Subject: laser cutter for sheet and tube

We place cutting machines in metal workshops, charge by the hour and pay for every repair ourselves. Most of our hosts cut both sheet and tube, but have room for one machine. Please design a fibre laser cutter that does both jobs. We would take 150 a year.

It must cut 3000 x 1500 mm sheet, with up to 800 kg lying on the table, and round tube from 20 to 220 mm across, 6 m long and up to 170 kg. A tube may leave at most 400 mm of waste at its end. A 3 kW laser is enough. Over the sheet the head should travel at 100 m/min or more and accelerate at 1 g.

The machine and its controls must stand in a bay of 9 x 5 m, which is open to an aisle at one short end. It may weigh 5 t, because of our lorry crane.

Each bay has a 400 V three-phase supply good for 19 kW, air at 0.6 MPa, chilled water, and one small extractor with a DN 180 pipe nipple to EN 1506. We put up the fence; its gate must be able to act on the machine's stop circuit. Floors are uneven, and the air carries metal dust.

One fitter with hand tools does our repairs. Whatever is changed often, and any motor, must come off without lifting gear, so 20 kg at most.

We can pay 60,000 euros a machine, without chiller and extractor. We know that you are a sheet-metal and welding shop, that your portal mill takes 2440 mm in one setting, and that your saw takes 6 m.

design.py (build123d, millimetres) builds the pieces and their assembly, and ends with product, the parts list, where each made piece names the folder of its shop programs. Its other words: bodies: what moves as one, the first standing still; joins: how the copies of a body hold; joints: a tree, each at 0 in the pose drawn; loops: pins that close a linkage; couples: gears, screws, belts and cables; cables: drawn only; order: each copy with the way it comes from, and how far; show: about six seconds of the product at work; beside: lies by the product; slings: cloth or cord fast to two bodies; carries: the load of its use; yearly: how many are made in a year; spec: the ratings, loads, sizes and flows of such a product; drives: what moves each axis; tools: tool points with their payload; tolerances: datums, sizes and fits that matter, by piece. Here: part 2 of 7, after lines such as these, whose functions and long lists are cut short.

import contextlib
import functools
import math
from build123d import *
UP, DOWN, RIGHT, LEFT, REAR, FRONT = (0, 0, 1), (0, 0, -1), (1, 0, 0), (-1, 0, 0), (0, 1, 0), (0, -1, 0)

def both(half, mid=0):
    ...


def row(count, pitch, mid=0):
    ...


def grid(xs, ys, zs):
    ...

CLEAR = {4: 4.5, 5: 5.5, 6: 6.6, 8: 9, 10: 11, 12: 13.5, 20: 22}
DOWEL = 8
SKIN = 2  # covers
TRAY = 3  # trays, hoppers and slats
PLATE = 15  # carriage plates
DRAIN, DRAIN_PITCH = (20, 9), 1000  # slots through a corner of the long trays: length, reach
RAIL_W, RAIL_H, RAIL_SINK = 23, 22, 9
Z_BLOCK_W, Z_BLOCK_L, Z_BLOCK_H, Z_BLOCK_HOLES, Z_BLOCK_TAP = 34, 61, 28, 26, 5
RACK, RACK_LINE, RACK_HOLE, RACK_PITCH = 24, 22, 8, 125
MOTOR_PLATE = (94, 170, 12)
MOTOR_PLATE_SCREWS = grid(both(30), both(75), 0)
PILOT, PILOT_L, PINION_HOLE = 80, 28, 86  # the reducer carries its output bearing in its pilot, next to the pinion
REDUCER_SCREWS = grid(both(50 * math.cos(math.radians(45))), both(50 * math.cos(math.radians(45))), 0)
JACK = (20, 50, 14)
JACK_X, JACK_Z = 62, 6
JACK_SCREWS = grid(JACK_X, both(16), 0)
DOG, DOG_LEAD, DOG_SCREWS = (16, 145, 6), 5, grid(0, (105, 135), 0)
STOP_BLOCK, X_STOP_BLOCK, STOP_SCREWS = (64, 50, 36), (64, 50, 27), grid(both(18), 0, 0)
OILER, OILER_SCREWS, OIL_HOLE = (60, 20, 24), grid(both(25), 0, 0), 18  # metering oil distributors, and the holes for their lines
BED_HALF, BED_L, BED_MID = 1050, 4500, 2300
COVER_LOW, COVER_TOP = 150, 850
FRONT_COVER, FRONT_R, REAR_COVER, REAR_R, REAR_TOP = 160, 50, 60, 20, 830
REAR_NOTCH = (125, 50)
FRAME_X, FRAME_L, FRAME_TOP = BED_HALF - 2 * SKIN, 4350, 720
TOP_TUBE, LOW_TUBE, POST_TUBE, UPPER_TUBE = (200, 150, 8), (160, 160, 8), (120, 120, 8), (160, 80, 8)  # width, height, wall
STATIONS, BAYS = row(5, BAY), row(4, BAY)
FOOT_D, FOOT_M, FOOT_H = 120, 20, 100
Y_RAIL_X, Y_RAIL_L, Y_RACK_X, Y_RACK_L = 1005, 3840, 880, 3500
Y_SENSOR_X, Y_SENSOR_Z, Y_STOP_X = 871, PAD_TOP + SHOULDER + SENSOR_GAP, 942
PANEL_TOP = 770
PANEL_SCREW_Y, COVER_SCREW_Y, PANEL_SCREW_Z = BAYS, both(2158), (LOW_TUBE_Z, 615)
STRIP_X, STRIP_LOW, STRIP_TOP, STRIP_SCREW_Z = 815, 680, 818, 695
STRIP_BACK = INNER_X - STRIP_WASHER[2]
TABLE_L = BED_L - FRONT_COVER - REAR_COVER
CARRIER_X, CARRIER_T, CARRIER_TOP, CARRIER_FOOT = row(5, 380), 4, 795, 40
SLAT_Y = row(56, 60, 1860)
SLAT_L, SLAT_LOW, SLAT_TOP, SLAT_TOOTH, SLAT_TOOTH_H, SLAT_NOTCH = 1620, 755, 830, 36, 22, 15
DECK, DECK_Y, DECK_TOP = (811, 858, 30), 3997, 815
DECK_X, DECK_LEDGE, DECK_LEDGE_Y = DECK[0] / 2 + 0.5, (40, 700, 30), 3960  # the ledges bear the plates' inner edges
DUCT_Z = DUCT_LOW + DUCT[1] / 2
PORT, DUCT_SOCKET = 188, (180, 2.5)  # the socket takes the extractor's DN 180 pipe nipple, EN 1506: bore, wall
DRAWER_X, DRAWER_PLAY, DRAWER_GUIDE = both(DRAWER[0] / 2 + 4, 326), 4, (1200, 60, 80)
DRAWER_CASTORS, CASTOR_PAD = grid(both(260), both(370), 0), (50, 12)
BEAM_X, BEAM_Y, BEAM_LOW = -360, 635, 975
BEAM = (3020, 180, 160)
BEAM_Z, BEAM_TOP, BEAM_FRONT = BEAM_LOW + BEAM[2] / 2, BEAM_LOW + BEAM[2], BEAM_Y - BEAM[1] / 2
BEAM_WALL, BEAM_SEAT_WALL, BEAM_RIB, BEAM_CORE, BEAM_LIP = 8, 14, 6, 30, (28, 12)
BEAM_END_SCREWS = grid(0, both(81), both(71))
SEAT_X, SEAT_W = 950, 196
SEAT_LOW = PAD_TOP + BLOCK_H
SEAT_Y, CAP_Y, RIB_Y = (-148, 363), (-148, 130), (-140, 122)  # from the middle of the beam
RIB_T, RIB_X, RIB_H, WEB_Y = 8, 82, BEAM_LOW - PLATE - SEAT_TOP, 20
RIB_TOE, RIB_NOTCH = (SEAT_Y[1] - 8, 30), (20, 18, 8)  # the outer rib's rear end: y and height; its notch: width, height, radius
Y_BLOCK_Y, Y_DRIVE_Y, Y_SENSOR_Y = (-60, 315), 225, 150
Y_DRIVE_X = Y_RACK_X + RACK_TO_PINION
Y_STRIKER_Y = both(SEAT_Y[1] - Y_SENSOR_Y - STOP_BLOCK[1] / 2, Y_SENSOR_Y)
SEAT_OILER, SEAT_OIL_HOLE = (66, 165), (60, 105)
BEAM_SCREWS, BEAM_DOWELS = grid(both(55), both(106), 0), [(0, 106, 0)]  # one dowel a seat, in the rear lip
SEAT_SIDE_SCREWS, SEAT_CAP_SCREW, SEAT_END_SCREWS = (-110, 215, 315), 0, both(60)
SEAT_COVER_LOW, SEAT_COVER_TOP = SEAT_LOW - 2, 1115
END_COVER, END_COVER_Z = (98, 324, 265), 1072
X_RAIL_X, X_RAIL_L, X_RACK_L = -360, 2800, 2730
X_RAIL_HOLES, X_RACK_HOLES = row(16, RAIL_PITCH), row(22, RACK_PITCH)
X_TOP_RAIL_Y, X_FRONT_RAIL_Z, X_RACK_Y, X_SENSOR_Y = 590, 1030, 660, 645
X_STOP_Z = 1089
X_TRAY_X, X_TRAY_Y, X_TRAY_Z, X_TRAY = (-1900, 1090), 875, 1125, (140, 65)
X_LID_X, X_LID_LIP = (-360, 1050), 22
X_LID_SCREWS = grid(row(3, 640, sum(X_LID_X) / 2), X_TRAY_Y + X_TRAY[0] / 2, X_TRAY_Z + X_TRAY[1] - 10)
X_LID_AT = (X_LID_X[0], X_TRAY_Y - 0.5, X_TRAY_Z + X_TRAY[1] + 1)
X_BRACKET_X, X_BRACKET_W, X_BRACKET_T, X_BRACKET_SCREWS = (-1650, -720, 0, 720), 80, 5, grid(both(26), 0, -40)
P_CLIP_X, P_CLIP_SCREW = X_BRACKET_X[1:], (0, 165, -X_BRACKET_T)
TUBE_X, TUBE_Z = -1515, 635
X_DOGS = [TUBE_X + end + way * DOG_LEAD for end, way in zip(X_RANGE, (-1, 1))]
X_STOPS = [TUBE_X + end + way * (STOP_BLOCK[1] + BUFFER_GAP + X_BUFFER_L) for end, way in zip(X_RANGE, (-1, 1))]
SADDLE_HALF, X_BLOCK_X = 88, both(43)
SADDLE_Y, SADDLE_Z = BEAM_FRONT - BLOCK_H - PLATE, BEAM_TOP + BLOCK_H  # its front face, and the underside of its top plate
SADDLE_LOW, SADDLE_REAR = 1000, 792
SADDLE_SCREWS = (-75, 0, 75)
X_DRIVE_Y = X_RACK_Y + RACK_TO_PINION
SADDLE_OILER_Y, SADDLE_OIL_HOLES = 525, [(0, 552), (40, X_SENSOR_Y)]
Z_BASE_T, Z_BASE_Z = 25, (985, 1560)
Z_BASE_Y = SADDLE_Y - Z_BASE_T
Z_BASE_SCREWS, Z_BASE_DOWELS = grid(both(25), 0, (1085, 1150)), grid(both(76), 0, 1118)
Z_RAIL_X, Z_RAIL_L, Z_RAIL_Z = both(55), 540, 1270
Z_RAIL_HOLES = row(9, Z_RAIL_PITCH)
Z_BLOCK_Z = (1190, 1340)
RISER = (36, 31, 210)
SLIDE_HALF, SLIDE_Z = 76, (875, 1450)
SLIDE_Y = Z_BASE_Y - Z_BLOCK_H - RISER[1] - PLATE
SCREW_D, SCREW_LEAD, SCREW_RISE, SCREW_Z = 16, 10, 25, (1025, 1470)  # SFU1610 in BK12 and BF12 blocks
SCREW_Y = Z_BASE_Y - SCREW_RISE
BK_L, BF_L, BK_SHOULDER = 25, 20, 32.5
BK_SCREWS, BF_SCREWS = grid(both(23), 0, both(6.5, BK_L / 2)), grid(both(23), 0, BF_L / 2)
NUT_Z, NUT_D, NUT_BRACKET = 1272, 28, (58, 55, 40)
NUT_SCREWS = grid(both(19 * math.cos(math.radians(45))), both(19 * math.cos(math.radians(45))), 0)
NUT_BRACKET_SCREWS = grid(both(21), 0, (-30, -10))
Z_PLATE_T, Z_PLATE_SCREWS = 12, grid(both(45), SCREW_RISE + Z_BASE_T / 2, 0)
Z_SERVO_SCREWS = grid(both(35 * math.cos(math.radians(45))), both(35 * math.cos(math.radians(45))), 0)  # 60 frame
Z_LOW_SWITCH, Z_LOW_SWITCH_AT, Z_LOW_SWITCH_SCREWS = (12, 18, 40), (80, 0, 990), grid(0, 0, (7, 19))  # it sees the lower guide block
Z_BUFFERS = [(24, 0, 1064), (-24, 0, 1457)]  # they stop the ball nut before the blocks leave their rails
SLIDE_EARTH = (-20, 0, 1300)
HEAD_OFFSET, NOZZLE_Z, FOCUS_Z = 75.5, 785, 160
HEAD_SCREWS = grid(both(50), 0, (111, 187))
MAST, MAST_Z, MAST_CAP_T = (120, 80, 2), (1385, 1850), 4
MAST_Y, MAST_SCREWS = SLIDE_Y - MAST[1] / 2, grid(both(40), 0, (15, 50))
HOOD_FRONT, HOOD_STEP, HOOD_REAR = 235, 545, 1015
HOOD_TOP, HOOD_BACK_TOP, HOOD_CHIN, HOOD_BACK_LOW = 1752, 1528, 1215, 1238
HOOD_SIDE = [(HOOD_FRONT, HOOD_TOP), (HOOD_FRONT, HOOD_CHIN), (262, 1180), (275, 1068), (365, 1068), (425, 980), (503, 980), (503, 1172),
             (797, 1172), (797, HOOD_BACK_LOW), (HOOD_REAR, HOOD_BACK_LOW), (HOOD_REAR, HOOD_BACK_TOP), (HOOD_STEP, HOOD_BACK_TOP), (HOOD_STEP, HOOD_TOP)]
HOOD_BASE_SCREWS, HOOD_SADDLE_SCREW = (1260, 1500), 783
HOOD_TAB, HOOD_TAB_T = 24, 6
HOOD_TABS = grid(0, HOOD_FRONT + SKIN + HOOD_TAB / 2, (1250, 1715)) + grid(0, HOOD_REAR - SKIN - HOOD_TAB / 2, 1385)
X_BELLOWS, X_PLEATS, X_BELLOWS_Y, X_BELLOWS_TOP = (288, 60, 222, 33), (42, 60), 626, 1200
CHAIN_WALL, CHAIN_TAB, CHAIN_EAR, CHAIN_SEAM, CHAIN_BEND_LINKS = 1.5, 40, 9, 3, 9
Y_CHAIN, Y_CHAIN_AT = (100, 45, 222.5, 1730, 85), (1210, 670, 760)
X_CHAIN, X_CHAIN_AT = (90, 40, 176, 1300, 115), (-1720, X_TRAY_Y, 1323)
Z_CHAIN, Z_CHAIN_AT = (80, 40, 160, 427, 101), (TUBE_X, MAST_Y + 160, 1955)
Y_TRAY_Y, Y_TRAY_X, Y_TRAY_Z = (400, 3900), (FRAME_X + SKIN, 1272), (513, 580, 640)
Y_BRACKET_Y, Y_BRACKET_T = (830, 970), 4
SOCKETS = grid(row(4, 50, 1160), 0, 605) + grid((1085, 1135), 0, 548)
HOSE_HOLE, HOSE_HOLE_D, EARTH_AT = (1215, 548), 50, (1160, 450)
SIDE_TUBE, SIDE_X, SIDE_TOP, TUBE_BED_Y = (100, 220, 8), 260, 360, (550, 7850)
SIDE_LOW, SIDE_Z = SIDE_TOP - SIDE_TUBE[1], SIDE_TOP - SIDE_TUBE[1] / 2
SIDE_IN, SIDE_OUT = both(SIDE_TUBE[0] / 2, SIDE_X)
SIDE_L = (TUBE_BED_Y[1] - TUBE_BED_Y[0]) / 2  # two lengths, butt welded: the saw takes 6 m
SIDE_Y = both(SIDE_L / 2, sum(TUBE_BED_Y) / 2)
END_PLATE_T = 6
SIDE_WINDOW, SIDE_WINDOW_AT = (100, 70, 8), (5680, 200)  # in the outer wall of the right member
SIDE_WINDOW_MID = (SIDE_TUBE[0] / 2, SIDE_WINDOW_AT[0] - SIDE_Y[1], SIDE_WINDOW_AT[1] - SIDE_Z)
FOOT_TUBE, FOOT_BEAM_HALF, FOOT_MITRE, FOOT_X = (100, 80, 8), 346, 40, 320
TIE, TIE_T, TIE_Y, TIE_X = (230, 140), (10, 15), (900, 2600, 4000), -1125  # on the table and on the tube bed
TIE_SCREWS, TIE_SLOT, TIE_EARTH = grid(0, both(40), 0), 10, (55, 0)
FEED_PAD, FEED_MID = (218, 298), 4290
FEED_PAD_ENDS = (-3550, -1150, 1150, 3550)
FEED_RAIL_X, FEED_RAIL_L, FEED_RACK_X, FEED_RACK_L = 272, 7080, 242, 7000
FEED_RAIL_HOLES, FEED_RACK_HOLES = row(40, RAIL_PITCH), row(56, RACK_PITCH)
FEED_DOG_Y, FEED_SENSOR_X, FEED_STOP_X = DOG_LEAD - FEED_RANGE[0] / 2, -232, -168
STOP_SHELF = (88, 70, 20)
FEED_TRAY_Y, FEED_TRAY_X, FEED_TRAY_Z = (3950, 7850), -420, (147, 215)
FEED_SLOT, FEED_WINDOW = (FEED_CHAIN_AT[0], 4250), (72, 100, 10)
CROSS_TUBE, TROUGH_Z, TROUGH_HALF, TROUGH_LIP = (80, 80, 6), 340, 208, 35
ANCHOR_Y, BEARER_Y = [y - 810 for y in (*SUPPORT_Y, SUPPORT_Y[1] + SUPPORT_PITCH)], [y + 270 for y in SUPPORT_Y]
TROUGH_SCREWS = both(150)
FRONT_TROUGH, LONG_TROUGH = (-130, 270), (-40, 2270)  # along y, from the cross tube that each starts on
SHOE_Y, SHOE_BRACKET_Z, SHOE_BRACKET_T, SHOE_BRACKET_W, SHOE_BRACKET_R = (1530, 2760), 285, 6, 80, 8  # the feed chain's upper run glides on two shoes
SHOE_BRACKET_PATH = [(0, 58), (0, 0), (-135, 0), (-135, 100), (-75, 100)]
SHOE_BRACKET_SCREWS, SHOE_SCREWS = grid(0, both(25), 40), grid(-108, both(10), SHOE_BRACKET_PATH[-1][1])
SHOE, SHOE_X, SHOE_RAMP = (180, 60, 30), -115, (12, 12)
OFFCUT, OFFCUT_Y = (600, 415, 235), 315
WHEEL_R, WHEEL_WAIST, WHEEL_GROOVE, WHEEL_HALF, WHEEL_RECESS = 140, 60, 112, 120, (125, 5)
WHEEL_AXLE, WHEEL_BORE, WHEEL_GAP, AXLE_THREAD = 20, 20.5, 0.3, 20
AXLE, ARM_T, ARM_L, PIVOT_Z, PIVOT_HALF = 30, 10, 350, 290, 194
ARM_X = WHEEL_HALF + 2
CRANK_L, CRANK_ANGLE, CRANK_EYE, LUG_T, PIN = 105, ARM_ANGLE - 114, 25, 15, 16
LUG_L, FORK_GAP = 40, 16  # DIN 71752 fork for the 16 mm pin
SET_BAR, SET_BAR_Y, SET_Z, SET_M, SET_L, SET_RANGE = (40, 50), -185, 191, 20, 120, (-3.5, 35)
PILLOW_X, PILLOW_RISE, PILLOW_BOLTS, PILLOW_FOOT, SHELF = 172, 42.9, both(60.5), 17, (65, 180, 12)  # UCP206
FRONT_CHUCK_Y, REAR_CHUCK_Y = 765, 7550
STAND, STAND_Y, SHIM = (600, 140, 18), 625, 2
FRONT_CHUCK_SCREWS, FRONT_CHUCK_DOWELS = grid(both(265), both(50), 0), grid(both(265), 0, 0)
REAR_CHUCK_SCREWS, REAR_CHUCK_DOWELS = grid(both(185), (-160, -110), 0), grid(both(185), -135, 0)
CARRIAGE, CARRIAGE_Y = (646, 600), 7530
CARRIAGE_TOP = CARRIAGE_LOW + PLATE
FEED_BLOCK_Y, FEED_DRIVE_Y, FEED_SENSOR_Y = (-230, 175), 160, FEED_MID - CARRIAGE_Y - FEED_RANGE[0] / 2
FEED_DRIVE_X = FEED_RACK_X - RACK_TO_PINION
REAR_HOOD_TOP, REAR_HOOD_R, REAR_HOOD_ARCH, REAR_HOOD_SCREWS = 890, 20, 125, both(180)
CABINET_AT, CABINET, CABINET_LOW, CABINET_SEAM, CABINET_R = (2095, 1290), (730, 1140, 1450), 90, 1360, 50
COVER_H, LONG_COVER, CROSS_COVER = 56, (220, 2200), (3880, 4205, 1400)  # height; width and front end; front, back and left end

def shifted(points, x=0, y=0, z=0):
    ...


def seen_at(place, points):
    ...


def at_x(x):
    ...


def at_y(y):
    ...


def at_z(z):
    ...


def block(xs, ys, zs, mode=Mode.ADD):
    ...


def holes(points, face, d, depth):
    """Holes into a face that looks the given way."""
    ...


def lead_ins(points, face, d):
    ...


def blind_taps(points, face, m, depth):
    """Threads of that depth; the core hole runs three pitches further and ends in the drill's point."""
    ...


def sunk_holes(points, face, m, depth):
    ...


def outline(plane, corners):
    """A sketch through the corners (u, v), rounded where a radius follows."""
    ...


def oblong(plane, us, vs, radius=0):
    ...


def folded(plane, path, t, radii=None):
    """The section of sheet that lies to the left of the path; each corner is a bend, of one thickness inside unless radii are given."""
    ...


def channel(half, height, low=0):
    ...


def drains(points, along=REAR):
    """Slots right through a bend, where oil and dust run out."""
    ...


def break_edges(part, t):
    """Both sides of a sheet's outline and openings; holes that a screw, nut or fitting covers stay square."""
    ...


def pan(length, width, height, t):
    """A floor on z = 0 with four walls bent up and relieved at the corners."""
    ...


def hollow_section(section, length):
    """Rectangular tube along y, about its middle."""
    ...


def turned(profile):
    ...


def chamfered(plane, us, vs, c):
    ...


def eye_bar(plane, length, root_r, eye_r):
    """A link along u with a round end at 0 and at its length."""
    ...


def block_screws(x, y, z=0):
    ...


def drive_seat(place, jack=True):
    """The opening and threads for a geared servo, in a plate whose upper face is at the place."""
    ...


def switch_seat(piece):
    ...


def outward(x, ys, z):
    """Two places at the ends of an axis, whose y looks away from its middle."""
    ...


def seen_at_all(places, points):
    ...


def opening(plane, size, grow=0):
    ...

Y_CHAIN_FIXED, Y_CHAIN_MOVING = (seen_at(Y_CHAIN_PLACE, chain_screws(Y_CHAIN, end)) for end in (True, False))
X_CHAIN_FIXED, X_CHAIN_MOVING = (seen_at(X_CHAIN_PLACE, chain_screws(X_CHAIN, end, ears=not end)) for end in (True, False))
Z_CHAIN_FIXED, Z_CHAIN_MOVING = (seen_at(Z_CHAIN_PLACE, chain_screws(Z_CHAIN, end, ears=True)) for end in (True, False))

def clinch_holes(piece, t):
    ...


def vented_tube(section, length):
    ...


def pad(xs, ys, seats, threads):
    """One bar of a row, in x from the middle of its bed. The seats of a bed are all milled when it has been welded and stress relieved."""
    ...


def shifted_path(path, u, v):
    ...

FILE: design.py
def make_drawer_guide():
    """Its bent end is the stop for the pans; turned over, it serves their other side"""
    length, stop, height = DRAWER_GUIDE
    with BuildPart() as part:
        extrude(folded(at_z(0), [(0, -stop), (0, 0), (length, 0)], TRAY), 12, both=True)
        block((4 * TRAY, length), (0, TRAY), both(height / 2))
        break_edges(part, TRAY)
    return part.part


def make_castor_pad():
    size, t = CASTOR_PAD
    with BuildPart() as part:
        extrude(oblong(at_z(0), both(size / 2), both(size / 2), 6), t)
        holes([(0, 0, t)], UP, 12, t)
    return part.part


def make_side_panel():
    height = PANEL_TOP - COVER_LOW
    with BuildPart() as part:
        extrude(folded(at_y(0), [(SKIN, 0), (SKIN, height), (-13, height)], SKIN), FRAME_L / 2, both=True)
        holes(grid(SKIN, [*PANEL_SCREW_Y, *COVER_SCREW_Y], [z - COVER_LOW for z in PANEL_SCREW_Z]), RIGHT, CLEAR[6], SKIN)
        break_edges(part, SKIN)
    return part.part


def make_guard_strip():
    """Keeps sparks off the bellows; notched over the cross tubes."""
    height = STRIP_TOP - STRIP_LOW
    with BuildPart() as part:
        extrude(folded(at_y(0), [(0, 0), (0, height), (STRIP_X - STRIP_BACK, height)], SKIN), TABLE_L / 2 - 1, both=True)
        for y in STATIONS:
            block((-SKIN, 0), both(UPPER_TUBE[0] / 2 + 10, y), (0, FRAME_TOP + 10 - STRIP_LOW), Mode.SUBTRACT)
        holes(grid(0, BAYS, STRIP_SCREW_Z - STRIP_LOW), RIGHT, CLEAR[6], SKIN)
        break_edges(part, SKIN)
    return part.part


def end_cover(depth, radius, top):
    """The skin round an end of the bed, with its face on y = 0."""
    extrude(folded(at_z(0), channel(BED_HALF, depth), SKIN, [radius - SKIN] * 2), top - SKIN - COVER_LOW, dir=UP)
    screw_y = depth - (COVER_SCREW_Y[1] - TABLE_L / 2)
    for x, face in zip(both(BED_HALF), (LEFT, RIGHT)):
        holes(grid(x, screw_y, [z - COVER_LOW for z in PANEL_SCREW_Z]), face, CLEAR[6], SKIN)


def make_front_cover():
    with BuildPart() as part:
        end_cover(FRONT_COVER, FRONT_R, COVER_TOP)
        break_edges(part, SKIN)
    return part.part


def make_rear_cover():
    with BuildPart() as part:
        end_cover(REAR_COVER, REAR_R, REAR_TOP)
        holes([(0, 0, DUCT_Z - COVER_LOW)], FRONT, PORT, SKIN)
        block((BED_HALF - REAR_NOTCH[0], BED_HALF), (0, REAR_COVER), (0, REAR_NOTCH[1]), Mode.SUBTRACT)
        break_edges(part, SKIN)
    return part.part


def cover_lid(depth, radius, top):
    """The top of an end cover; its apron takes the bellows."""
    with BuildPart() as part:
        extrude(outline(at_z(0), [(-BED_HALF, 0, radius), (BED_HALF, 0, radius), (BED_HALF, depth - 6), (-BED_HALF, depth - 6)]), SKIN, dir=DOWN)
        extrude(folded(at_x(0), [(depth, PANEL_TOP + 1 - top), (depth, 0), (depth - 10, 0)], SKIN), BED_HALF - SKIN - 0.5, both=True)
        break_edges(part, SKIN)
    return part.part


def make_front_lid():
    return cover_lid(FRONT_COVER, FRONT_R, COVER_TOP)


def make_rear_lid():
    return cover_lid(REAR_COVER, REAR_R, REAR_TOP)


def make_slat_carrier():
    height = CARRIER_TOP - FRAME_TOP
    with BuildPart() as part:
        extrude(folded(at_y(0), [(-CARRIER_T / 2, height), (-CARRIER_T / 2, 0), (CARRIER_FOOT, 0)], CARRIER_T), TABLE_L / 2 - 10, both=True)
        block(both(CARRIER_T / 2), both(DECK[1] / 2 - 3 * SKIN, DECK_Y - BED_MID), (height, DECK_TOP - SKIN - FRAME_TOP))  # bears and locates the deck plates
        with Locations(*grid(0, [y - BED_MID for y in SLAT_Y], SLAT_LOW + SLAT_NOTCH - FRAME_TOP)):
            Box(CARRIER_T, TRAY + 0.4, height, align=(Align.CENTER, Align.CENTER, Align.MIN), mode=Mode.SUBTRACT)
        holes(grid(CARRIER_FOOT * 0.6, STATIONS, 0), DOWN, CLEAR[8], CARRIER_T)
        break_edges(part, CARRIER_T)
    return part.part


def make_slat():
    height, root = SLAT_TOP - SLAT_LOW, SLAT_TOP - SLAT_LOW - SLAT_TOOTH_H
    teeth = [corner for x in row(SLAT_L // SLAT_TOOTH, SLAT_TOOTH) for corner in ((x - 1.5, height), (x + 1.5, height), (x + SLAT_TOOTH / 2, root))]
    with BuildPart() as part:
        extrude(outline(at_y(0), [(-SLAT_L / 2, 0), (-SLAT_L / 2, root), *teeth, (SLAT_L / 2, 0)]), TRAY / 2, both=True)
        with Locations(*grid(CARRIER_X, 0, 0)):
            Box(CARRIER_T + 2, TRAY, 2 * SLAT_NOTCH, mode=Mode.SUBTRACT)
    return part.part


def make_deck_plate():
    """The notches in its flanges drop over the carriers, on either side of the table."""
    notches = [side * (x - DECK_X) for side in (1, -1) for x in CARRIER_X[2:]]
    with BuildPart() as part:
        extrude(folded(at_x(0), channel(DECK[1] / 2, DECK[2]), SKIN), DECK[0] / 2, both=True)
        with Locations(*grid(notches, 0, DECK[2])):
            Box(CARRIER_T + 2, DECK[1], 2 * (DECK[2] + CARRIER_TOP + 1 - DECK_TOP), mode=Mode.SUBTRACT)
        extrude(oblong(at_z(0), both(55), both(15, DECK[1] / 2 - 90), 14), SKIN, mode=Mode.SUBTRACT)  # grip
        break_edges(part, SKIN)
    return part.part


def make_deck_ledge():
    w, length, h = DECK_LEDGE
    with BuildPart() as part:
        extrude(folded(at_y(0), [(w, 0), (0, 0), (0, -h)], TRAY), length / 2, both=True)
    return part.part


def make_y_chain_tray():
    (x0, x1), (floor, rim, back) = Y_TRAY_X, Y_TRAY_Z
    origin = (-x0, -Y_TRAY_Y[0], -floor)
    with BuildPart() as part:
        extrude(folded(at_y(0), [(0, back - floor), (0, 0), (x1 - x0, 0), (x1 - x0, rim - floor)], SKIN), Y_TRAY_Y[1] - Y_TRAY_Y[0], dir=REAR)
        holes(shifted(grid(x0, [BED_MID + y for y in PANEL_SCREW_Y], PANEL_SCREW_Z[1]), *origin), LEFT, CLEAR[6], SKIN)
        clinch_holes("Y chain tray", SKIN)
        drains(grid(0, row(3, DRAIN_PITCH, (Y_TRAY_Y[1] - Y_TRAY_Y[0]) / 2), 0))
        break_edges(part, SKIN)
    return part.part


def cable_cover(width, length):
    extrude(folded(at_y(0), channel(width / 2, -COVER_H, COVER_H)[::-1], SKIN), length, dir=REAR)


def make_long_cable_cover():
    width, front = LONG_COVER
    with BuildPart() as part:
        cable_cover(width, CROSS_COVER[1] + 20 - front)
        block((-width / 2, SKIN - width / 2), [y - front for y in CROSS_COVER[:2]], (0, COVER_H - 3 * SKIN), Mode.SUBTRACT)
        break_edges(part, SKIN)
    return part.part


def make_cross_cable_cover():
    front, back, left = CROSS_COVER
    with BuildPart() as part:
        cable_cover(back - front, CABINET_AT[0] - LONG_COVER[0] / 2 - 1 - left)
        break_edges(part, SKIN)
    return part.part


def make_socket_plate():
    (x0, x1), (floor, rim, back) = Y_TRAY_X, Y_TRAY_Z
    with BuildPart() as part:
        extrude(oblong(at_y(0), (0, x1 - x0), (-110, back - floor), 6), TRAY, dir=REAR)
        holes(shifted(SOCKETS, -x0, 0, -floor), FRONT, 32.5, TRAY)
        holes([(HOSE_HOLE[0] - x0, 0, HOSE_HOLE[1] - floor)], FRONT, HOSE_HOLE_D, TRAY)
        clinch_holes("Socket plate", TRAY)
        break_edges(part, TRAY)
    return part.part


# ---------------------------------------------------------------- gantry
Y_DRIVE_ON_SEAT = Pos(Y_DRIVE_X - SEAT_X, Y_DRIVE_Y, PLATE / 2)
SEAT_OILER_PLACE = Pos(*SEAT_OILER, PLATE / 2) * Rot(0, 0, 90)


def cover_threads(ys, side_screws):
    for x, face in zip(both(SEAT_W / 2), (LEFT, RIGHT)):
        blind_taps(grid(x, side_screws, 0), face, 5, 12)
    blind_taps(grid(SEAT_END_SCREWS, ys[0], 0), FRONT, 5, 12)


def seat_foot():
    """Its underside is milled on the welded seat, parallel to the cap"""
    block(both(SEAT_W / 2), SEAT_Y, both(PLATE / 2))
    for y in Y_BLOCK_Y:
        holes(block_screws(Y_RAIL_X - SEAT_X, y, PLATE / 2), UP, CLEAR[6], PLATE)
    drive_seat(Y_DRIVE_ON_SEAT)
    switch_seat("Seat foot")
    holes([p for y in Y_STRIKER_Y for p in shifted(STOP_SCREWS, Y_STOP_X - SEAT_X, y, PLATE / 2)], UP, 10, PLATE)
    holes(seen_at(SEAT_OILER_PLACE, OILER_SCREWS), UP, 4, PLATE)
    holes([(*SEAT_OIL_HOLE, PLATE / 2)], UP, OIL_HOLE, PLATE)
    cover_threads(SEAT_Y, SEAT_SIDE_SCREWS)
    blind_taps(grid(SEAT_END_SCREWS, SEAT_Y[1], 0), REAR, 5, 12)


def make_seat_foot():
    with BuildPart() as part:
        seat_foot()
    return part.part


def make_left_seat_foot():
    with BuildPart() as part:
        seat_foot()
        mirror(about=Plane.YZ, mode=Mode.REPLACE)
    return part.part


def make_seat_cap():
    """Its upper face is milled on the welded seat"""
    with BuildPart() as part:
        block(both(SEAT_W / 2), CAP_Y, both(PLATE / 2))
        holes(shifted(BEAM_SCREWS, z=PLATE / 2), UP, 10, PLATE)
        holes(shifted(BEAM_DOWELS, z=PLATE / 2), UP, DOWEL, PLATE)
        for x in both(Y_RAIL_X - SEAT_X):
            holes(block_screws(x, Y_BLOCK_Y[0], PLATE / 2), UP, 18, PLATE)  # for the driver
        cover_threads(CAP_Y, [SEAT_CAP_SCREW])
    return part.part


def seat_rib():
    block(both(RIB_T / 2), RIB_Y, (0, RIB_H))
    holes([(RIB_T / 2, (RIB_Y[0] + WEB_Y) / 2, RIB_H / 2)], RIGHT, 80, RIB_T)


def make_seat_rib():
    with BuildPart() as part:
        seat_rib()
    return part.part


def make_outer_seat_rib():
    """It runs on beside the drive and carries the foot over the rear guide block; the jack screw and its key pass through its notch"""
    w, h, radius = RIB_NOTCH
    with BuildPart() as part:
        seat_rib()
        extrude(outline(at_x(0), [(RIB_Y[1], 0), (RIB_TOE[0], 0), RIB_TOE, (RIB_Y[1], RIB_H)]), RIB_T / 2, both=True)
        extrude(oblong(at_x(0), both(w / 2, Y_DRIVE_Y), both(h), radius), RIB_T, both=True, mode=Mode.SUBTRACT)
    return part.part


def make_seat_web():
    with BuildPart() as part:
        extrude(chamfered(at_y(0), both(RIB_X), (0, RIB_H), 12), RIB_T / 2, both=True)
    return part.part


def beam_section():
    """Outline and cells of the extrusion: eight ribs round a central tube, thick walls under the rails, two lips to bolt it down"""
    y, z, (lip, lip_t) = BEAM[1] / 2, BEAM[2] / 2, BEAM_LIP
    outer = [(-y - lip, -z), (y + lip, -z), (y + lip, lip_t - z), (y, lip_t - z), (y, z), (-y, z), (-y, lip_t - z), (-y - lip, lip_t - z)]
    rib, core, boss = BEAM_RIB / 2, BEAM_CORE, 20
    slant, corner = rib * math.sqrt(2), core * math.sqrt(2)
    cells = []
    for sy, sz in ((1, 1), (1, -1), (-1, -1), (-1, 1)):
        wall_y, wall_z = y - (BEAM_SEAT_WALL if sy < 0 else BEAM_WALL), z - (BEAM_SEAT_WALL if sz > 0 else BEAM_WALL)
        flank = [(core, rib), (wall_y, rib), (wall_y, z - boss), (z - boss + slant, z - boss), ((corner + slant) / 2, (corner - slant) / 2), (core, corner - core)]
        crown = [(rib, core), (corner - core, core), ((corner - slant) / 2, (corner + slant) / 2), (wall_z - slant, wall_z), (rib, wall_z)]
        cells += [[(round(sy * u, 2), round(sz * v, 2)) for u, v in cell] for cell in (flank, crown)]
    bore = (core - BEAM_RIB) / math.cos(math.radians(22.5))
    cells.append([(round(bore * math.cos(a), 2), round(bore * math.sin(a), 2)) for a in (math.radians(22.5 + 45 * k) for k in range(8))])
    return outer, cells


def on_beam(points):
    return shifted(points, -BEAM_X, -BEAM_Y, -BEAM_Z)


def on_seats(points, z):
    return [p for x in both(SEAT_X) for p in shifted(points, x, BEAM_Y, z)]


X_DOG_PLACES = [Pos(x, X_SENSOR_Y, BEAM_TOP) * Rot(0, 0, turn) for x, turn in zip(X_DOGS, (90, -90))]
X_STOP_PLACES = [Plane((x, BEAM_FRONT, X_STOP_Z), x_dir=way, z_dir=FRONT).location for x, way in zip(X_STOPS, (UP, DOWN))]


def make_beam():
    outer, cells = beam_section()
    rails = [X_RAIL_X + x for x in X_RAIL_HOLES]
    with BuildPart() as part:
        extrude(outline(at_x(0), outer), BEAM[0] / 2, both=True)
        for cell in cells:
            extrude(outline(at_x(0), cell), BEAM[0] / 2, both=True, mode=Mode.SUBTRACT)
        holes(on_beam(grid(rails, X_TOP_RAIL_Y, BEAM_TOP)), UP, 6, BEAM_SEAT_WALL)
        holes(on_beam(grid(rails, BEAM_FRONT, X_FRONT_RAIL_Z)), FRONT, 6, BEAM_SEAT_WALL)
        holes(on_beam(grid([X_RAIL_X + x for x in X_RACK_HOLES], X_RACK_Y + RACK_HOLE, BEAM_TOP)), UP, 6, BEAM_SEAT_WALL)
        holes(on_beam(seen_at_all(X_DOG_PLACES, DOG_SCREWS)), UP, 6, BEAM_SEAT_WALL)
        holes(on_beam(seen_at_all(X_STOP_PLACES, STOP_SCREWS)), FRONT, 10, BEAM_SEAT_WALL)
        holes(on_beam(on_seats(BEAM_SCREWS, BEAM_LOW + BEAM_LIP[1])), UP, CLEAR[10], BEAM_LIP[1])
        holes(on_beam(on_seats(BEAM_DOWELS, BEAM_LOW + BEAM_LIP[1])), UP, DOWEL, BEAM_LIP[1])
        holes(on_beam([p for x in X_BRACKET_X for p in shifted(X_BRACKET_SCREWS, x, BEAM_Y + BEAM[1] / 2, X_TRAY_Z)]), REAR, 5, BEAM_WALL)
        for x, face in zip(both(BEAM[0] / 2), (LEFT, RIGHT)):
            blind_taps(shifted(BEAM_END_SCREWS, x), face, 6, 14)
    return part.part


def make_beam_end_cover():
    """It lies face down: x is the beam's y, and y its z."""
    with BuildPart() as part:
        pan(END_COVER[1], END_COVER[2], END_COVER[0] - SKIN, SKIN)
        holes([(y, z + BEAM_Z - END_COVER_Z, 0) for x, y, z in BEAM_END_SCREWS], DOWN, CLEAR[6], SKIN)
        break_edges(part, SKIN)
    return part.part


def make_beam_end_wall():
    """Beam and bellows pass through it, so that the bellows fold away inside the cover."""
    (width, rear_skirt, front_skirt, _), half, top = X_BELLOWS, END_COVER[1] / 2, END_COVER[2] / 2
    front, rear = both(width / 2 + 2, X_BELLOWS_Y - BEAM_Y)
    lip, low, step = BEAM[1] / 2 + BEAM_LIP[0] + 2, BEAM_LOW - 2 - END_COVER_Z, X_BELLOWS_TOP - rear_skirt - 3 - END_COVER_Z
    corners = [(-half, -top, 3), (half, -top, 3), (half, top, 3), (rear, top), (rear, step), (lip, step), (lip, low), (front, low), (front, top), (-half, top, 3)]
    with BuildPart() as part:
        extrude(outline(at_z(0), corners), SKIN / 2, both=True)
        break_edges(part, SKIN)
    return part.part


SEAT_WINDOW, SEAT_WINDOW_AT, SEAT_CABLE_Z = (74, 64, 15), (318, 1072), 1090


def make_seat_side():
    (front, rear), step = SEAT_Y, CAP_Y[1] + 2
    with BuildPart() as part:
        corners = [(front, SEAT_COVER_LOW), (rear, SEAT_COVER_LOW), (rear, SEAT_COVER_TOP), (step + 35, SEAT_COVER_TOP), (step + 35, BEAM_LOW - 1), (front, BEAM_LOW - 1)]
        extrude(outline(at_x(0), shifted_path(corners, 0, -SEAT_COVER_LOW)), SKIN / 2, both=True)
        screws = grid(SKIN / 2, SEAT_SIDE_SCREWS, SEAT_LOW + PLATE / 2) + grid(SKIN / 2, SEAT_CAP_SCREW, BEAM_LOW - PLATE / 2)
        holes(shifted(screws, z=-SEAT_COVER_LOW), RIGHT, CLEAR[5], SKIN)
        extrude(opening(at_x(0).shift_origin((0, SEAT_WINDOW_AT[0], SEAT_WINDOW_AT[1] - SEAT_COVER_LOW)), SEAT_WINDOW), SKIN, both=True, mode=Mode.SUBTRACT)
        break_edges(part, SKIN)
    return part.part


def make_seat_front():
    with BuildPart() as part:
        block(both(SEAT_W / 2 + SKIN), (-SKIN, 0), (0, BEAM_LOW - 1 - SEAT_COVER_LOW))
        holes(grid(SEAT_END_SCREWS, 0, [z - SEAT_COVER_LOW for z in (SEAT_LOW + PLATE / 2, BEAM_LOW - PLATE / 2)]), REAR, CLEAR[5], SKIN)
        break_edges(part, SKIN)
    return part.part


def make_seat_back():
    top = SEAT_COVER_TOP + SKIN - SEAT_COVER_LOW
    with BuildPart() as part:
        extrude(folded(at_x(0), [(SKIN, 0), (SKIN, top), (CAP_Y[1] + 37 - SEAT_Y[1], top)], SKIN), SEAT_W / 2 - 0.5, both=True)
        holes(grid(SEAT_END_SCREWS, SKIN, SEAT_LOW + PLATE / 2 - SEAT_COVER_LOW), REAR, CLEAR[5], SKIN)
        break_edges(part, SKIN)
    return part.part


def make_y_chain_bracket():
    """Its tongue reaches forward to the chain, past the beam's end cover."""
    origin = (-BED_HALF, -Y_BRACKET_Y[0], -SEAT_COVER_LOW)
    top, reach = Y_CHAIN_MOVING[0][2] - SEAT_COVER_LOW, Y_TRAY_X[1] - BED_HALF
    with BuildPart() as part:
        extrude(folded(at_y(0), [(reach, top), (0, top), (0, 0)], Y_BRACKET_T), Y_BRACKET_Y[1] - Y_BRACKET_Y[0], dir=REAR)
        block((Y_CHAIN_AT[0] - Y_CHAIN[0] / 2 - 2 - BED_HALF, reach), (Y_CHAIN_MOVING[0][1] - CHAIN_TAB / 2 + 2 - Y_BRACKET_Y[0], 0), (top - Y_BRACKET_T, top))
        holes(shifted(grid(BED_HALF, [BEAM_Y + y for y in SEAT_SIDE_SCREWS[1:]], SEAT_LOW + PLATE / 2), *origin), LEFT, CLEAR[5], Y_BRACKET_T)
        holes(shifted(Y_CHAIN_MOVING, *origin), UP, 4, Y_BRACKET_T)
    return part.part


def make_x_chain_tray():
    with BuildPart() as part:
        extrude(folded(at_x(0), channel(X_TRAY[0] / 2, X_TRAY[1]), SKIN), X_TRAY_X[1] - X_TRAY_X[0], dir=RIGHT)
        clinch_holes("X chain tray", SKIN)
        drains(grid(row(2, DRAIN_PITCH, (X_TRAY_X[1] - X_TRAY_X[0]) / 2), -X_TRAY[0] / 2, 0), RIGHT)
        break_edges(part, SKIN)
    return part.part


def make_x_tray_lid():
    with BuildPart() as part:
        extrude(folded(at_x(0), channel(X_TRAY[0] / 2 + SKIN + 0.5, -X_LID_LIP, SKIN)[::-1], SKIN, [1, 1]), X_LID_X[1] - X_LID_X[0], dir=RIGHT)
        holes(shifted(X_LID_SCREWS, *-Vector(X_LID_AT)), FRONT, CLEAR[4], SKIN)
        break_edges(part, SKIN)
    return part.part


def make_x_tray_bracket():
    with BuildPart() as part:
        extrude(folded(at_x(0), [(X_TRAY_Y + 55 - BEAM_Y - BEAM[1] / 2, 0), (0, 0), (0, -58)], X_BRACKET_T), X_BRACKET_W / 2, both=True)
        holes(X_BRACKET_SCREWS, FRONT, CLEAR[5], X_BRACKET_T)
        holes([P_CLIP_SCREW], DOWN, 5, X_BRACKET_T)
    return part.part


def make_motor_plate():
    """Pilots the reducer; its slots let the jack screw set the mesh"""
    w, length, t = MOTOR_PLATE
    with BuildPart() as part:
        extrude(oblong(at_z(0), both(w / 2), both(length / 2), 5), t)
        holes([(0, 0, t)], UP, PILOT, t)
        lead_ins([(0, 0, t)], UP, PILOT)
        sunk_holes(REDUCER_SCREWS, DOWN, 6, t)
        with BuildSketch():
            with Locations(*MOTOR_PLATE_SCREWS):
                SlotCenterToCenter(4, CLEAR[8])
        extrude(amount=t, mode=Mode.SUBTRACT)
    return part.part


def make_jack_block():
    w, length, t = JACK
    with BuildPart() as part:
        block(both(w / 2), both(length / 2), (0, t))
        holes(shifted(JACK_SCREWS, -JACK_X, 0, t), UP, CLEAR[6], t)
        holes([(w / 2, 0, JACK_Z)], RIGHT, 6, w)
    return part.part


# ---------------------------------------------------------------- X carriage and Z axis
X_DRIVE_ON_SADDLE = Pos(0, X_DRIVE_Y - SADDLE_Y, PLATE) * Rot(0, 0, 90)
RISER_SCREWS = [(x, 0, z) for mid in Z_BLOCK_Z for x in both(Z_BLOCK_HOLES / 2) for z in both(Z_BLOCK_HOLES / 2, mid)]
RISER_Z = sum(Z_BLOCK_Z) / 2
FRONT_BLOCK_SCREWS = [(x, 0, z) for mid in X_BLOCK_X for x, z, _ in block_screws(mid, X_FRONT_RAIL_Z)]


def make_saddle_top():
    with BuildPart() as part:
        extrude(oblong(at_z(0), both(SADDLE_HALF), (0, SADDLE_REAR - SADDLE_Y), 2), PLATE)
        for x in X_BLOCK_X:
            holes(block_screws(x, X_TOP_RAIL_Y - SADDLE_Y, PLATE), UP, CLEAR[6], PLATE)
        holes(grid(SADDLE_SCREWS, PLATE / 2, PLATE), UP, CLEAR[6], PLATE)
        drive_seat(X_DRIVE_ON_SADDLE)
        switch_seat("Saddle top")
        holes(shifted(OILER_SCREWS, 0, SADDLE_OILER_Y - SADDLE_Y, PLATE), UP, 4, PLATE)
        holes([(x, y - SADDLE_Y, PLATE) for x, y in SADDLE_OIL_HOLES], UP, OIL_HOLE, PLATE)
        for x, face in zip(both(SADDLE_HALF), (LEFT, RIGHT)):
            blind_taps([(x, HOOD_SADDLE_SCREW - SADDLE_Y, PLATE / 2)], face, 5, 12)
    return part.part


def make_saddle_front():
    height = SADDLE_Z - SADDLE_LOW
    with BuildPart() as part:
        extrude(oblong(at_y(0), both(SADDLE_HALF), (0, height), 2), PLATE, dir=REAR)
        sunk_holes(shifted(FRONT_BLOCK_SCREWS, z=-SADDLE_LOW), FRONT, 6, PLATE)
        holes(shifted(Z_BASE_SCREWS, z=-SADDLE_LOW), FRONT, 8, PLATE)
        holes(shifted(Z_BASE_DOWELS, z=-SADDLE_LOW), FRONT, DOWEL, PLATE)
        lead_ins(shifted(Z_BASE_DOWELS, z=-SADDLE_LOW), FRONT, DOWEL)
        holes([(0, 0, X_STOP_Z + x - SADDLE_LOW) for x, y, z in STOP_SCREWS], FRONT, 10, PLATE)
        blind_taps(grid(SADDLE_SCREWS, PLATE / 2, height), UP, 6, 17)
    return part.part


def make_z_base():
    low, top = Z_BASE_Z
    with BuildPart() as part:
        extrude(oblong(at_y(0), both(SADDLE_HALF), (0, top - low), 2), Z_BASE_T, dir=REAR)
        sunk_holes(shifted(Z_BASE_SCREWS, z=-low), FRONT, 8, Z_BASE_T)
        holes(shifted(Z_BASE_DOWELS, z=-low), FRONT, DOWEL, Z_BASE_T)
        lead_ins(shifted(Z_BASE_DOWELS, z=-low), FRONT, DOWEL)
        blind_taps(grid(Z_RAIL_X, 0, [Z_RAIL_Z + z - low for z in Z_RAIL_HOLES]), FRONT, 4, 12)
        blind_taps(shifted(BK_SCREWS, z=SCREW_Z[1] - low) + shifted(BF_SCREWS, z=SCREW_Z[0] - BF_L - low), FRONT, 6, 15)
        switch_seat("Z base")
        blind_taps(shifted(Z_LOW_SWITCH_SCREWS, Z_LOW_SWITCH_AT[0], 0, Z_LOW_SWITCH_AT[2] - low), FRONT, 4, 12)
        blind_taps(shifted(Z_BUFFERS, z=-low), FRONT, 8, 14)
        blind_taps(shifted(Z_PLATE_SCREWS, 0, -SCREW_RISE, top - low), UP, 6, 15)
        for x, face in zip(both(SADDLE_HALF), (LEFT, RIGHT)):
            blind_taps(grid(x, Z_BASE_T / 2, [z - low for z in HOOD_BASE_SCREWS]), face, 5, 12)
    return part.part


def make_z_motor_plate():
    with BuildPart() as part:
        extrude(oblong(at_z(0), both(60), (-31, SCREW_RISE + Z_BASE_T), 5), Z_PLATE_T)
        holes([(0, 0, Z_PLATE_T)], UP, 50, Z_PLATE_T)  # pilot of the 60 frame servo
        lead_ins([(0, 0, Z_PLATE_T)], UP, 50)
        holes(shifted(Z_SERVO_SCREWS, z=Z_PLATE_T), UP, 5, Z_PLATE_T)
        holes(shifted(Z_PLATE_SCREWS, z=Z_PLATE_T), UP, CLEAR[6], Z_PLATE_T)
    return part.part

def make_nut_bracket():
    w, depth, height = NUT_BRACKET
    face = SLIDE_Y + PLATE - SCREW_Y
    with BuildPart() as part:
        extrude(oblong(at_z(0), both(w / 2), (face, face + depth), 2), height, dir=DOWN)
        holes([(0, 0, 0)], UP, NUT_D + 0.1, height)
        lead_ins([(0, 0, 0)], UP, NUT_D + 0.1)
        blind_taps(NUT_SCREWS, UP, 5, 12)
        blind_taps(shifted(NUT_BRACKET_SCREWS, y=face), FRONT, 6, 12)
    return part.part


def make_slide_riser():
    w, t, length = RISER
    with BuildPart() as part:
        extrude(oblong(at_y(0), both(w / 2), both(length / 2), 2), t, dir=REAR)
        holes(shifted(RISER_SCREWS, z=-RISER_Z), FRONT, CLEAR[4], t)
    return part.part


def make_z_slide():
    low, top = SLIDE_Z
    with BuildPart() as part:
        extrude(oblong(at_y(0), both(SLIDE_HALF), (0, top - low), 8), PLATE, dir=REAR)
        holes(shifted(HEAD_SCREWS, z=NOZZLE_Z - low), FRONT, 6, PLATE)
        holes([p for x in Z_RAIL_X for p in shifted(RISER_SCREWS, x, 0, -low)], FRONT, CLEAR[4], PLATE)
        holes(shifted(NUT_BRACKET_SCREWS, z=NUT_Z - low), FRONT, CLEAR[6], PLATE)
        holes(shifted(MAST_SCREWS, z=MAST_Z[0] - low) + shifted([SLIDE_EARTH], z=-low), FRONT, 6, PLATE)
    return part.part


def make_cable_mast():
    length = MAST_Z[1] - MAST_Z[0]
    screws = [(x, z - length / 2, 0) for x, y, z in MAST_SCREWS]
    with BuildPart() as part:
        hollow_section(MAST, length)
        holes(shifted(screws, z=-MAST[1] / 2), DOWN, CLEAR[6], MAST[2])
        holes(shifted(screws, z=MAST[1] / 2), UP, 14, MAST[2])  # for the driver
    return part.part


def chain_window(plane, chain, u=0, v=0):
    return oblong(plane, both(chain[0] / 2 - 2, u), both(chain[1] / 2 - 2, v), 3)


def make_mast_cap():
    with BuildPart() as part:
        extrude(oblong(at_z(0), both(MAST[0] / 2), both(MAST[1] / 2), 3), MAST_CAP_T)
        extrude(chain_window(at_z(0), Z_CHAIN), MAST_CAP_T, mode=Mode.SUBTRACT)
        holes(shifted(Z_CHAIN_MOVING, -TUBE_X, -MAST_Y, -MAST_Z[1]), UP, 4, MAST_CAP_T)
    return part.part


def hood_side():
    extrude(outline(at_x(0), shifted_path(HOOD_SIDE, -HOOD_FRONT, -HOOD_TOP)), SKIN / 2, both=True)
    screws = grid(0, Z_BASE_Y + Z_BASE_T / 2, HOOD_BASE_SCREWS) + grid(0, HOOD_SADDLE_SCREW, SADDLE_Z + PLATE / 2)
    holes(shifted(screws, SKIN / 2, -HOOD_FRONT, -HOOD_TOP), RIGHT, CLEAR[5], SKIN)


def make_hood_right_side():
    """It comes off alone, for the X and Z drives, their switches and the head's hoses."""
    with BuildPart() as part:
        hood_side()
        holes(shifted(HOOD_TABS, SKIN / 2, -HOOD_FRONT, -HOOD_TOP), RIGHT, CLEAR[5], SKIN)
        break_edges(part, SKIN)
    return part.part


def make_hood_tab():
    with BuildPart() as part:
        block((-HOOD_TAB_T, 0), both(HOOD_TAB / 2), both(HOOD_TAB / 2))
        holes([(0, 0, 0)], RIGHT, 5, HOOD_TAB_T)
    return part.part


def make_hood_left_side():
    with BuildPart() as part:
        hood_side()
        extrude(chain_window(at_x(0), X_CHAIN, X_TRAY_Y - HOOD_FRONT, X_CHAIN_MOVING[0][2] - HOOD_TOP), SKIN, both=True, mode=Mode.SUBTRACT)
        clinch_holes("Hood left side", SKIN)
        break_edges(part, SKIN)
    return part.part


def make_hood_front():
    path = [(HOOD_STEP, HOOD_BACK_TOP), (HOOD_STEP, HOOD_TOP), (HOOD_FRONT, HOOD_TOP), (HOOD_FRONT, HOOD_CHIN)]
    with BuildPart() as part:
        extrude(folded(at_x(0), shifted_path(path, -HOOD_FRONT, -HOOD_TOP), SKIN), SADDLE_HALF, both=True)
        extrude(oblong(at_z(0), both(MAST[0] / 2 + 4), both(MAST[1] / 2 + 4, MAST_Y - HOOD_FRONT), 4), SKIN, dir=DOWN, mode=Mode.SUBTRACT)
        break_edges(part, SKIN)
    return part.part


def make_hood_back():
    path = [(HOOD_REAR, HOOD_BACK_LOW), (HOOD_REAR, HOOD_BACK_TOP), (HOOD_STEP - SKIN, HOOD_BACK_TOP)]
    with BuildPart() as part:
        extrude(folded(at_x(0), shifted_path(path, -HOOD_FRONT, -HOOD_TOP), SKIN), SADDLE_HALF, both=True)
        extrude(chain_window(at_z(HOOD_BACK_TOP - HOOD_TOP), Z_CHAIN, 0, Z_CHAIN_FIXED[0][1] - HOOD_FRONT), SKIN, dir=DOWN, mode=Mode.SUBTRACT)
        clinch_holes("Hood back", SKIN)
        break_edges(part, SKIN)
    return part.part


# ---------------------------------------------------------------- tube bed
def make_side_member():
    return vented_tube(SIDE_TUBE, SIDE_L)


def make_shoe_side_member():
    with BuildPart() as part:
        hollow_section(SIDE_TUBE, SIDE_L)
        holes([p for y in SHOE_Y for p in shifted(SHOE_BRACKET_SCREWS, -SIDE_TUBE[0] / 2, y - SIDE_Y[0], SHOE_BRACKET_Z - SIDE_Z)], LEFT, 6, SIDE_TUBE[2])
    return part.part


def make_window_side_member():
    with BuildPart() as part:
        hollow_section(SIDE_TUBE, SIDE_L)
        extrude(opening(at_x(SIDE_TUBE[0] / 2).shift_origin(SIDE_WINDOW_MID), SIDE_WINDOW), SIDE_TUBE[2], dir=LEFT, mode=Mode.SUBTRACT)
    return part.part


def make_tube_bed_end():
    with BuildPart() as part:
        extrude(oblong(at_y(0), both(SIDE_OUT), both(SIDE_TUBE[1] / 2), 12), END_PLATE_T / 2, both=True)
        break_edges(part, END_PLATE_T)
    return part.part


def make_foot_beam():
    w, h, wall = FOOT_TUBE
    run = h / 2 * math.tan(math.radians(FOOT_MITRE))
    with BuildPart() as part:
        hollow_section(FOOT_TUBE, 2 * (FOOT_BEAM_HALF + h))
        trapezium = [(-FOOT_BEAM_HALF - run, -h / 2), (FOOT_BEAM_HALF + run, -h / 2), (FOOT_BEAM_HALF - run, h / 2), (run - FOOT_BEAM_HALF, h / 2)]
        extrude(outline(at_x(0), trapezium), w, both=True, mode=Mode.INTERSECT)
        holes(grid(0, both(FOOT_X), -h / 2), DOWN, CLEAR[FOOT_M], wall)
    return part.part


def make_cross_member():
    with BuildPart() as part:
        hollow_section(CROSS_TUBE, 2 * SIDE_IN)
        holes(grid(0, TROUGH_SCREWS, CROSS_TUBE[1] / 2), UP, 5, CROSS_TUBE[2])
    return part.part


FEED_DOG_PLACES = outward(FEED_SENSOR_X, both(FEED_DOG_Y), 0)


def feed_seats(side):
    """From both edges of the left or right pad to its land."""
    return [(side * edge, side * land) for edge, land in zip(FEED_PAD, (FEED_RACK_X, FEED_RAIL_X - RAIL_W / 2))]


def feed_pad(side, k):
    beside = grid(FEED_RACK_X - RACK_HOLE, FEED_RACK_HOLES, 0) if side > 0 else seen_at_all(FEED_DOG_PLACES, DOG_SCREWS)
    return pad([side * x for x in FEED_PAD], FEED_PAD_ENDS[k:k + 2], feed_seats(side), {6: grid(side * FEED_RAIL_X, FEED_RAIL_HOLES, 0) + beside})


def make_front_feed_rail_pad():
    return feed_pad(-1, 0)


def make_feed_rail_pad():
    return feed_pad(-1, 1)


def make_rear_feed_rail_pad():
    return feed_pad(-1, 2)


def make_front_feed_rack_pad():
    return feed_pad(1, 0)


def make_feed_rack_pad():
    return feed_pad(1, 1)


def make_rear_feed_rack_pad():
    return feed_pad(1, 2)


def make_stop_shelf():
    w, length, t = STOP_SHELF
    with BuildPart() as part:
        block((0, w), both(length / 2), (0, t))
        holes(shifted(STOP_SCREWS, FEED_STOP_X + FEED_PAD[0], 0, t), UP, 10, t)
    return part.part


def make_chuck_stand():
    w, length, t = STAND
    with BuildPart() as part:
        extrude(oblong(at_z(0), both(w / 2), both(length / 2), 10), t)
        holes(shifted(FRONT_CHUCK_SCREWS, z=t), UP, 12, t)
        holes(shifted(FRONT_CHUCK_DOWELS, z=t), UP, DOWEL, t)
    return part.part


def make_chuck_shim():
    """Ground to the thickness that brings the front chuck onto the rear chuck's axis"""
    with BuildPart() as part:
        extrude(oblong(at_z(0), both(25), both(STAND[1] / 2 - 5), 4), SHIM)
        holes([(0, y, 0) for x, y, z in FRONT_CHUCK_SCREWS + FRONT_CHUCK_DOWELS if x > 0], DOWN, 15, SHIM)
    return part.part


def tie_plate(t):
    extrude(oblong(at_z(0), (-30, TIE[0] - 30), both(TIE[1] / 2), 10), t)
    holes([(*TIE_EARTH, t)], UP, 6, t)


def make_table_tie():
    """Its slots let the tube bed be set parallel to the gantry's travel."""
    with BuildPart() as part:
        tie_plate(TIE_T[0])
        with BuildSketch():
            with Locations(*TIE_SCREWS):
                SlotCenterToCenter(TIE_SLOT, CLEAR[12])
        extrude(amount=TIE_T[0], mode=Mode.SUBTRACT)
    return part.part


def make_tube_bed_tie():
    with BuildPart() as part:
        tie_plate(TIE_T[1])
        holes(TIE_SCREWS, DOWN, 12, TIE_T[1])
    return part.part


FEED_WINDOW_AT = (FEED_SLOT[0] + SIDE_OUT - TUBE_X, FEED_SLOT[1] + 15 - FEED_TRAY_Y[0], TRAY)


def make_feed_chain_tray():
    (floor, rim), width = FEED_TRAY_Z, -SIDE_OUT - FEED_TRAY_X
    with BuildPart() as part:
        extrude(folded(at_y(0), [(-width, rim - floor), (-width, 0), (0, 0), (0, rim - floor)], TRAY), FEED_TRAY_Y[1] - FEED_TRAY_Y[0], dir=REAR)
        clinch_holes("Feed chain tray", TRAY)
        drains(grid(0, row(3, DRAIN_PITCH, (FEED_TRAY_Y[1] - FEED_TRAY_Y[0]) / 2), 0))
        extrude(opening(Plane(FEED_WINDOW_AT), FEED_WINDOW), -TRAY, mode=Mode.SUBTRACT)
        break_edges(part, TRAY)
    return part.part


def trough(ys, bearers, grips, drained=()):
    with BuildPart() as part:
        extrude(folded(at_y(ys[0]), channel(TROUGH_HALF, TROUGH_LIP), SKIN), ys[1] - ys[0], dir=REAR)
        holes(grid(TROUGH_SCREWS, bearers, 0), DOWN, CLEAR[5], SKIN)
        for y in grips:
            extrude(oblong(at_z(0), both(50), both(14, y), 13), SKIN, mode=Mode.SUBTRACT)
        for y in drained:
            drains(grid(both(TROUGH_HALF), y, 0))
        break_edges(part, SKIN)
    return part.part


def make_front_trough():
    return trough(FRONT_TROUGH, [0], [FRONT_TROUGH[1] - 80])


def make_long_trough():
    return trough(LONG_TROUGH, [0, ANCHOR_Y[1] - BEARER_Y[0]], [LONG_TROUGH[0] + 250, LONG_TROUGH[0] + 750, LONG_TROUGH[1] - 1100], row(2, DRAIN_PITCH, sum(LONG_TROUGH) / 2))


def make_shoe_bracket():
    with BuildPart() as part:
        extrude(folded(at_y(0), SHOE_BRACKET_PATH[::-1], SHOE_BRACKET_T, [SHOE_BRACKET_R] * 3), SHOE_BRACKET_W / 2, both=True)
        holes(SHOE_BRACKET_SCREWS, RIGHT, CLEAR[6], SHOE_BRACKET_T)
        holes(SHOE_SCREWS, UP, 5, SHOE_BRACKET_T)
    return part.part


SHOE_SECTION = [(side * y, z) for side in (1, -1) for y, z in [(SHOE[1] / 2, 0), (SHOE[1] / 2, SHOE[2] - SHOE_RAMP[1]), (SHOE[1] / 2 - SHOE_RAMP[0], SHOE[2])][::side]]


def make_chain_shoe():
    """Its ramps lift the links on; its screws stand beside their track."""
    with BuildPart() as part:
        extrude(outline(at_x(0), SHOE_SECTION), SHOE[0] / 2, both=True)
        holes([(x - SHOE_X, y, SHOE[2]) for x, y, z in SHOE_SCREWS], UP, CLEAR[5], SHOE[2])
    return part.part


def make_offcut_tray():
    with BuildPart() as part:
        pan(*OFFCUT, SKIN)
        holes([(OFFCUT[0] / 2 - 75, -OFFCUT[1] / 2, 22)], FRONT, 22, SKIN)  # drain
        break_edges(part, SKIN)
    return part.part


def make_pillow_shelf():
    w, length, t = SHELF
    with BuildPart() as part:
        block((-w, 0), both(length / 2), (-t, 0))
        holes(grid(PILLOW_X - SIDE_IN, PILLOW_BOLTS, 0), UP, 12, t)
    return part.part


def make_setting_bar():
    depth, height = SET_BAR
    with BuildPart() as part:
        block(both(SIDE_IN), both(depth / 2), both(height / 2))
        holes([(0, depth / 2, 0)], REAR, SET_M, depth)
    return part.part


def make_cylinder_lug():
    with BuildPart() as part:
        extrude(outline(at_x(0), [(-LUG_L, -18), (18, -18, 17), (18, 18, 17), (-LUG_L, 40)]), LUG_T / 2, both=True)
        holes([(LUG_T / 2, 0, 0)], RIGHT, PIN + 0.3, LUG_T)
    return part.part


def make_support_arm():
    with BuildPart() as part:
        extrude(eye_bar(at_x(0), ARM_L, 32, 24), ARM_T / 2, both=True)
        holes([(ARM_T / 2, 0, 0)], RIGHT, AXLE + 0.3, ARM_T)
        holes([(ARM_T / 2, ARM_L, 0)], RIGHT, CLEAR[10], ARM_T)
        break_edges(part, ARM_T)
    return part.part


def make_support_crank():
    with BuildPart() as part:
        extrude(eye_bar(at_x(0), CRANK_L, 30, CRANK_EYE), LUG_T / 2, both=True)
        holes([(LUG_T / 2, 0, 0)], RIGHT, AXLE + 0.3, LUG_T)
        holes([(LUG_T / 2, CRANK_L, 0)], RIGHT, PIN + 0.3, LUG_T)
    return part.part


def make_pivot_shaft():
    r = AXLE / 2
    with BuildPart() as part:
        turned([(0, -PIVOT_HALF), (r - 1, -PIVOT_HALF), (r, 1 - PIVOT_HALF), (r, PIVOT_HALF - 1), (r - 1, PIVOT_HALF), (0, PIVOT_HALF)])
    return part.part


def make_wheel_axle():
    r = WHEEL_AXLE / 2
    with BuildPart() as part:
        turned([(0, -ARM_X), (r - 1, -ARM_X), (r, 1 - ARM_X), (r, ARM_X - 1), (r - 1, ARM_X), (0, ARM_X)])
        for z, face in zip(both(ARM_X), (DOWN, UP)):
            blind_taps([(0, 0, z)], face, 10, AXLE_THREAD)
    return part.part


WHEEL_RIM = math.sqrt(WHEEL_GROOVE**2 - (WHEEL_WAIST + WHEEL_GROOVE - WHEEL_R) ** 2)


def make_wheel_half():
    """Two of them make a waisted wheel that cradles tube up to 220."""
    bore, (recess, depth) = WHEEL_BORE / 2, WHEEL_RECESS
    with BuildPart() as part:
        with BuildSketch(Plane.XZ):
            with BuildLine():
                Polyline((WHEEL_R, WHEEL_RIM), (WHEEL_R, WHEEL_HALF - 1), (WHEEL_R - 1, WHEEL_HALF), (recess, WHEEL_HALF), (recess - depth, WHEEL_HALF - depth),
                         (bore + 1, WHEEL_HALF - depth), (bore, WHEEL_HALF - depth - 1), (bore, 0), (WHEEL_WAIST, 0))
                RadiusArc((WHEEL_WAIST, 0), (WHEEL_R, WHEEL_RIM), WHEEL_GROOVE)
            make_face()
        revolve(axis=Axis.Z)
    return part.part


FEED_DRIVE_ON_CARRIAGE = Pos(FEED_DRIVE_X, FEED_DRIVE_Y, PLATE) * Rot(0, 0, 180)
REAR_HOOD_X, REAR_HOOD_H = CARRIAGE[0] / 2, REAR_HOOD_TOP - CARRIAGE_TOP
CARRIAGE_DOWEL_HOLE, CARRIAGE_DOWEL_SLOT = shifted(REAR_CHUCK_DOWELS, 0, REAR_CHUCK_Y - CARRIAGE_Y, PLATE)
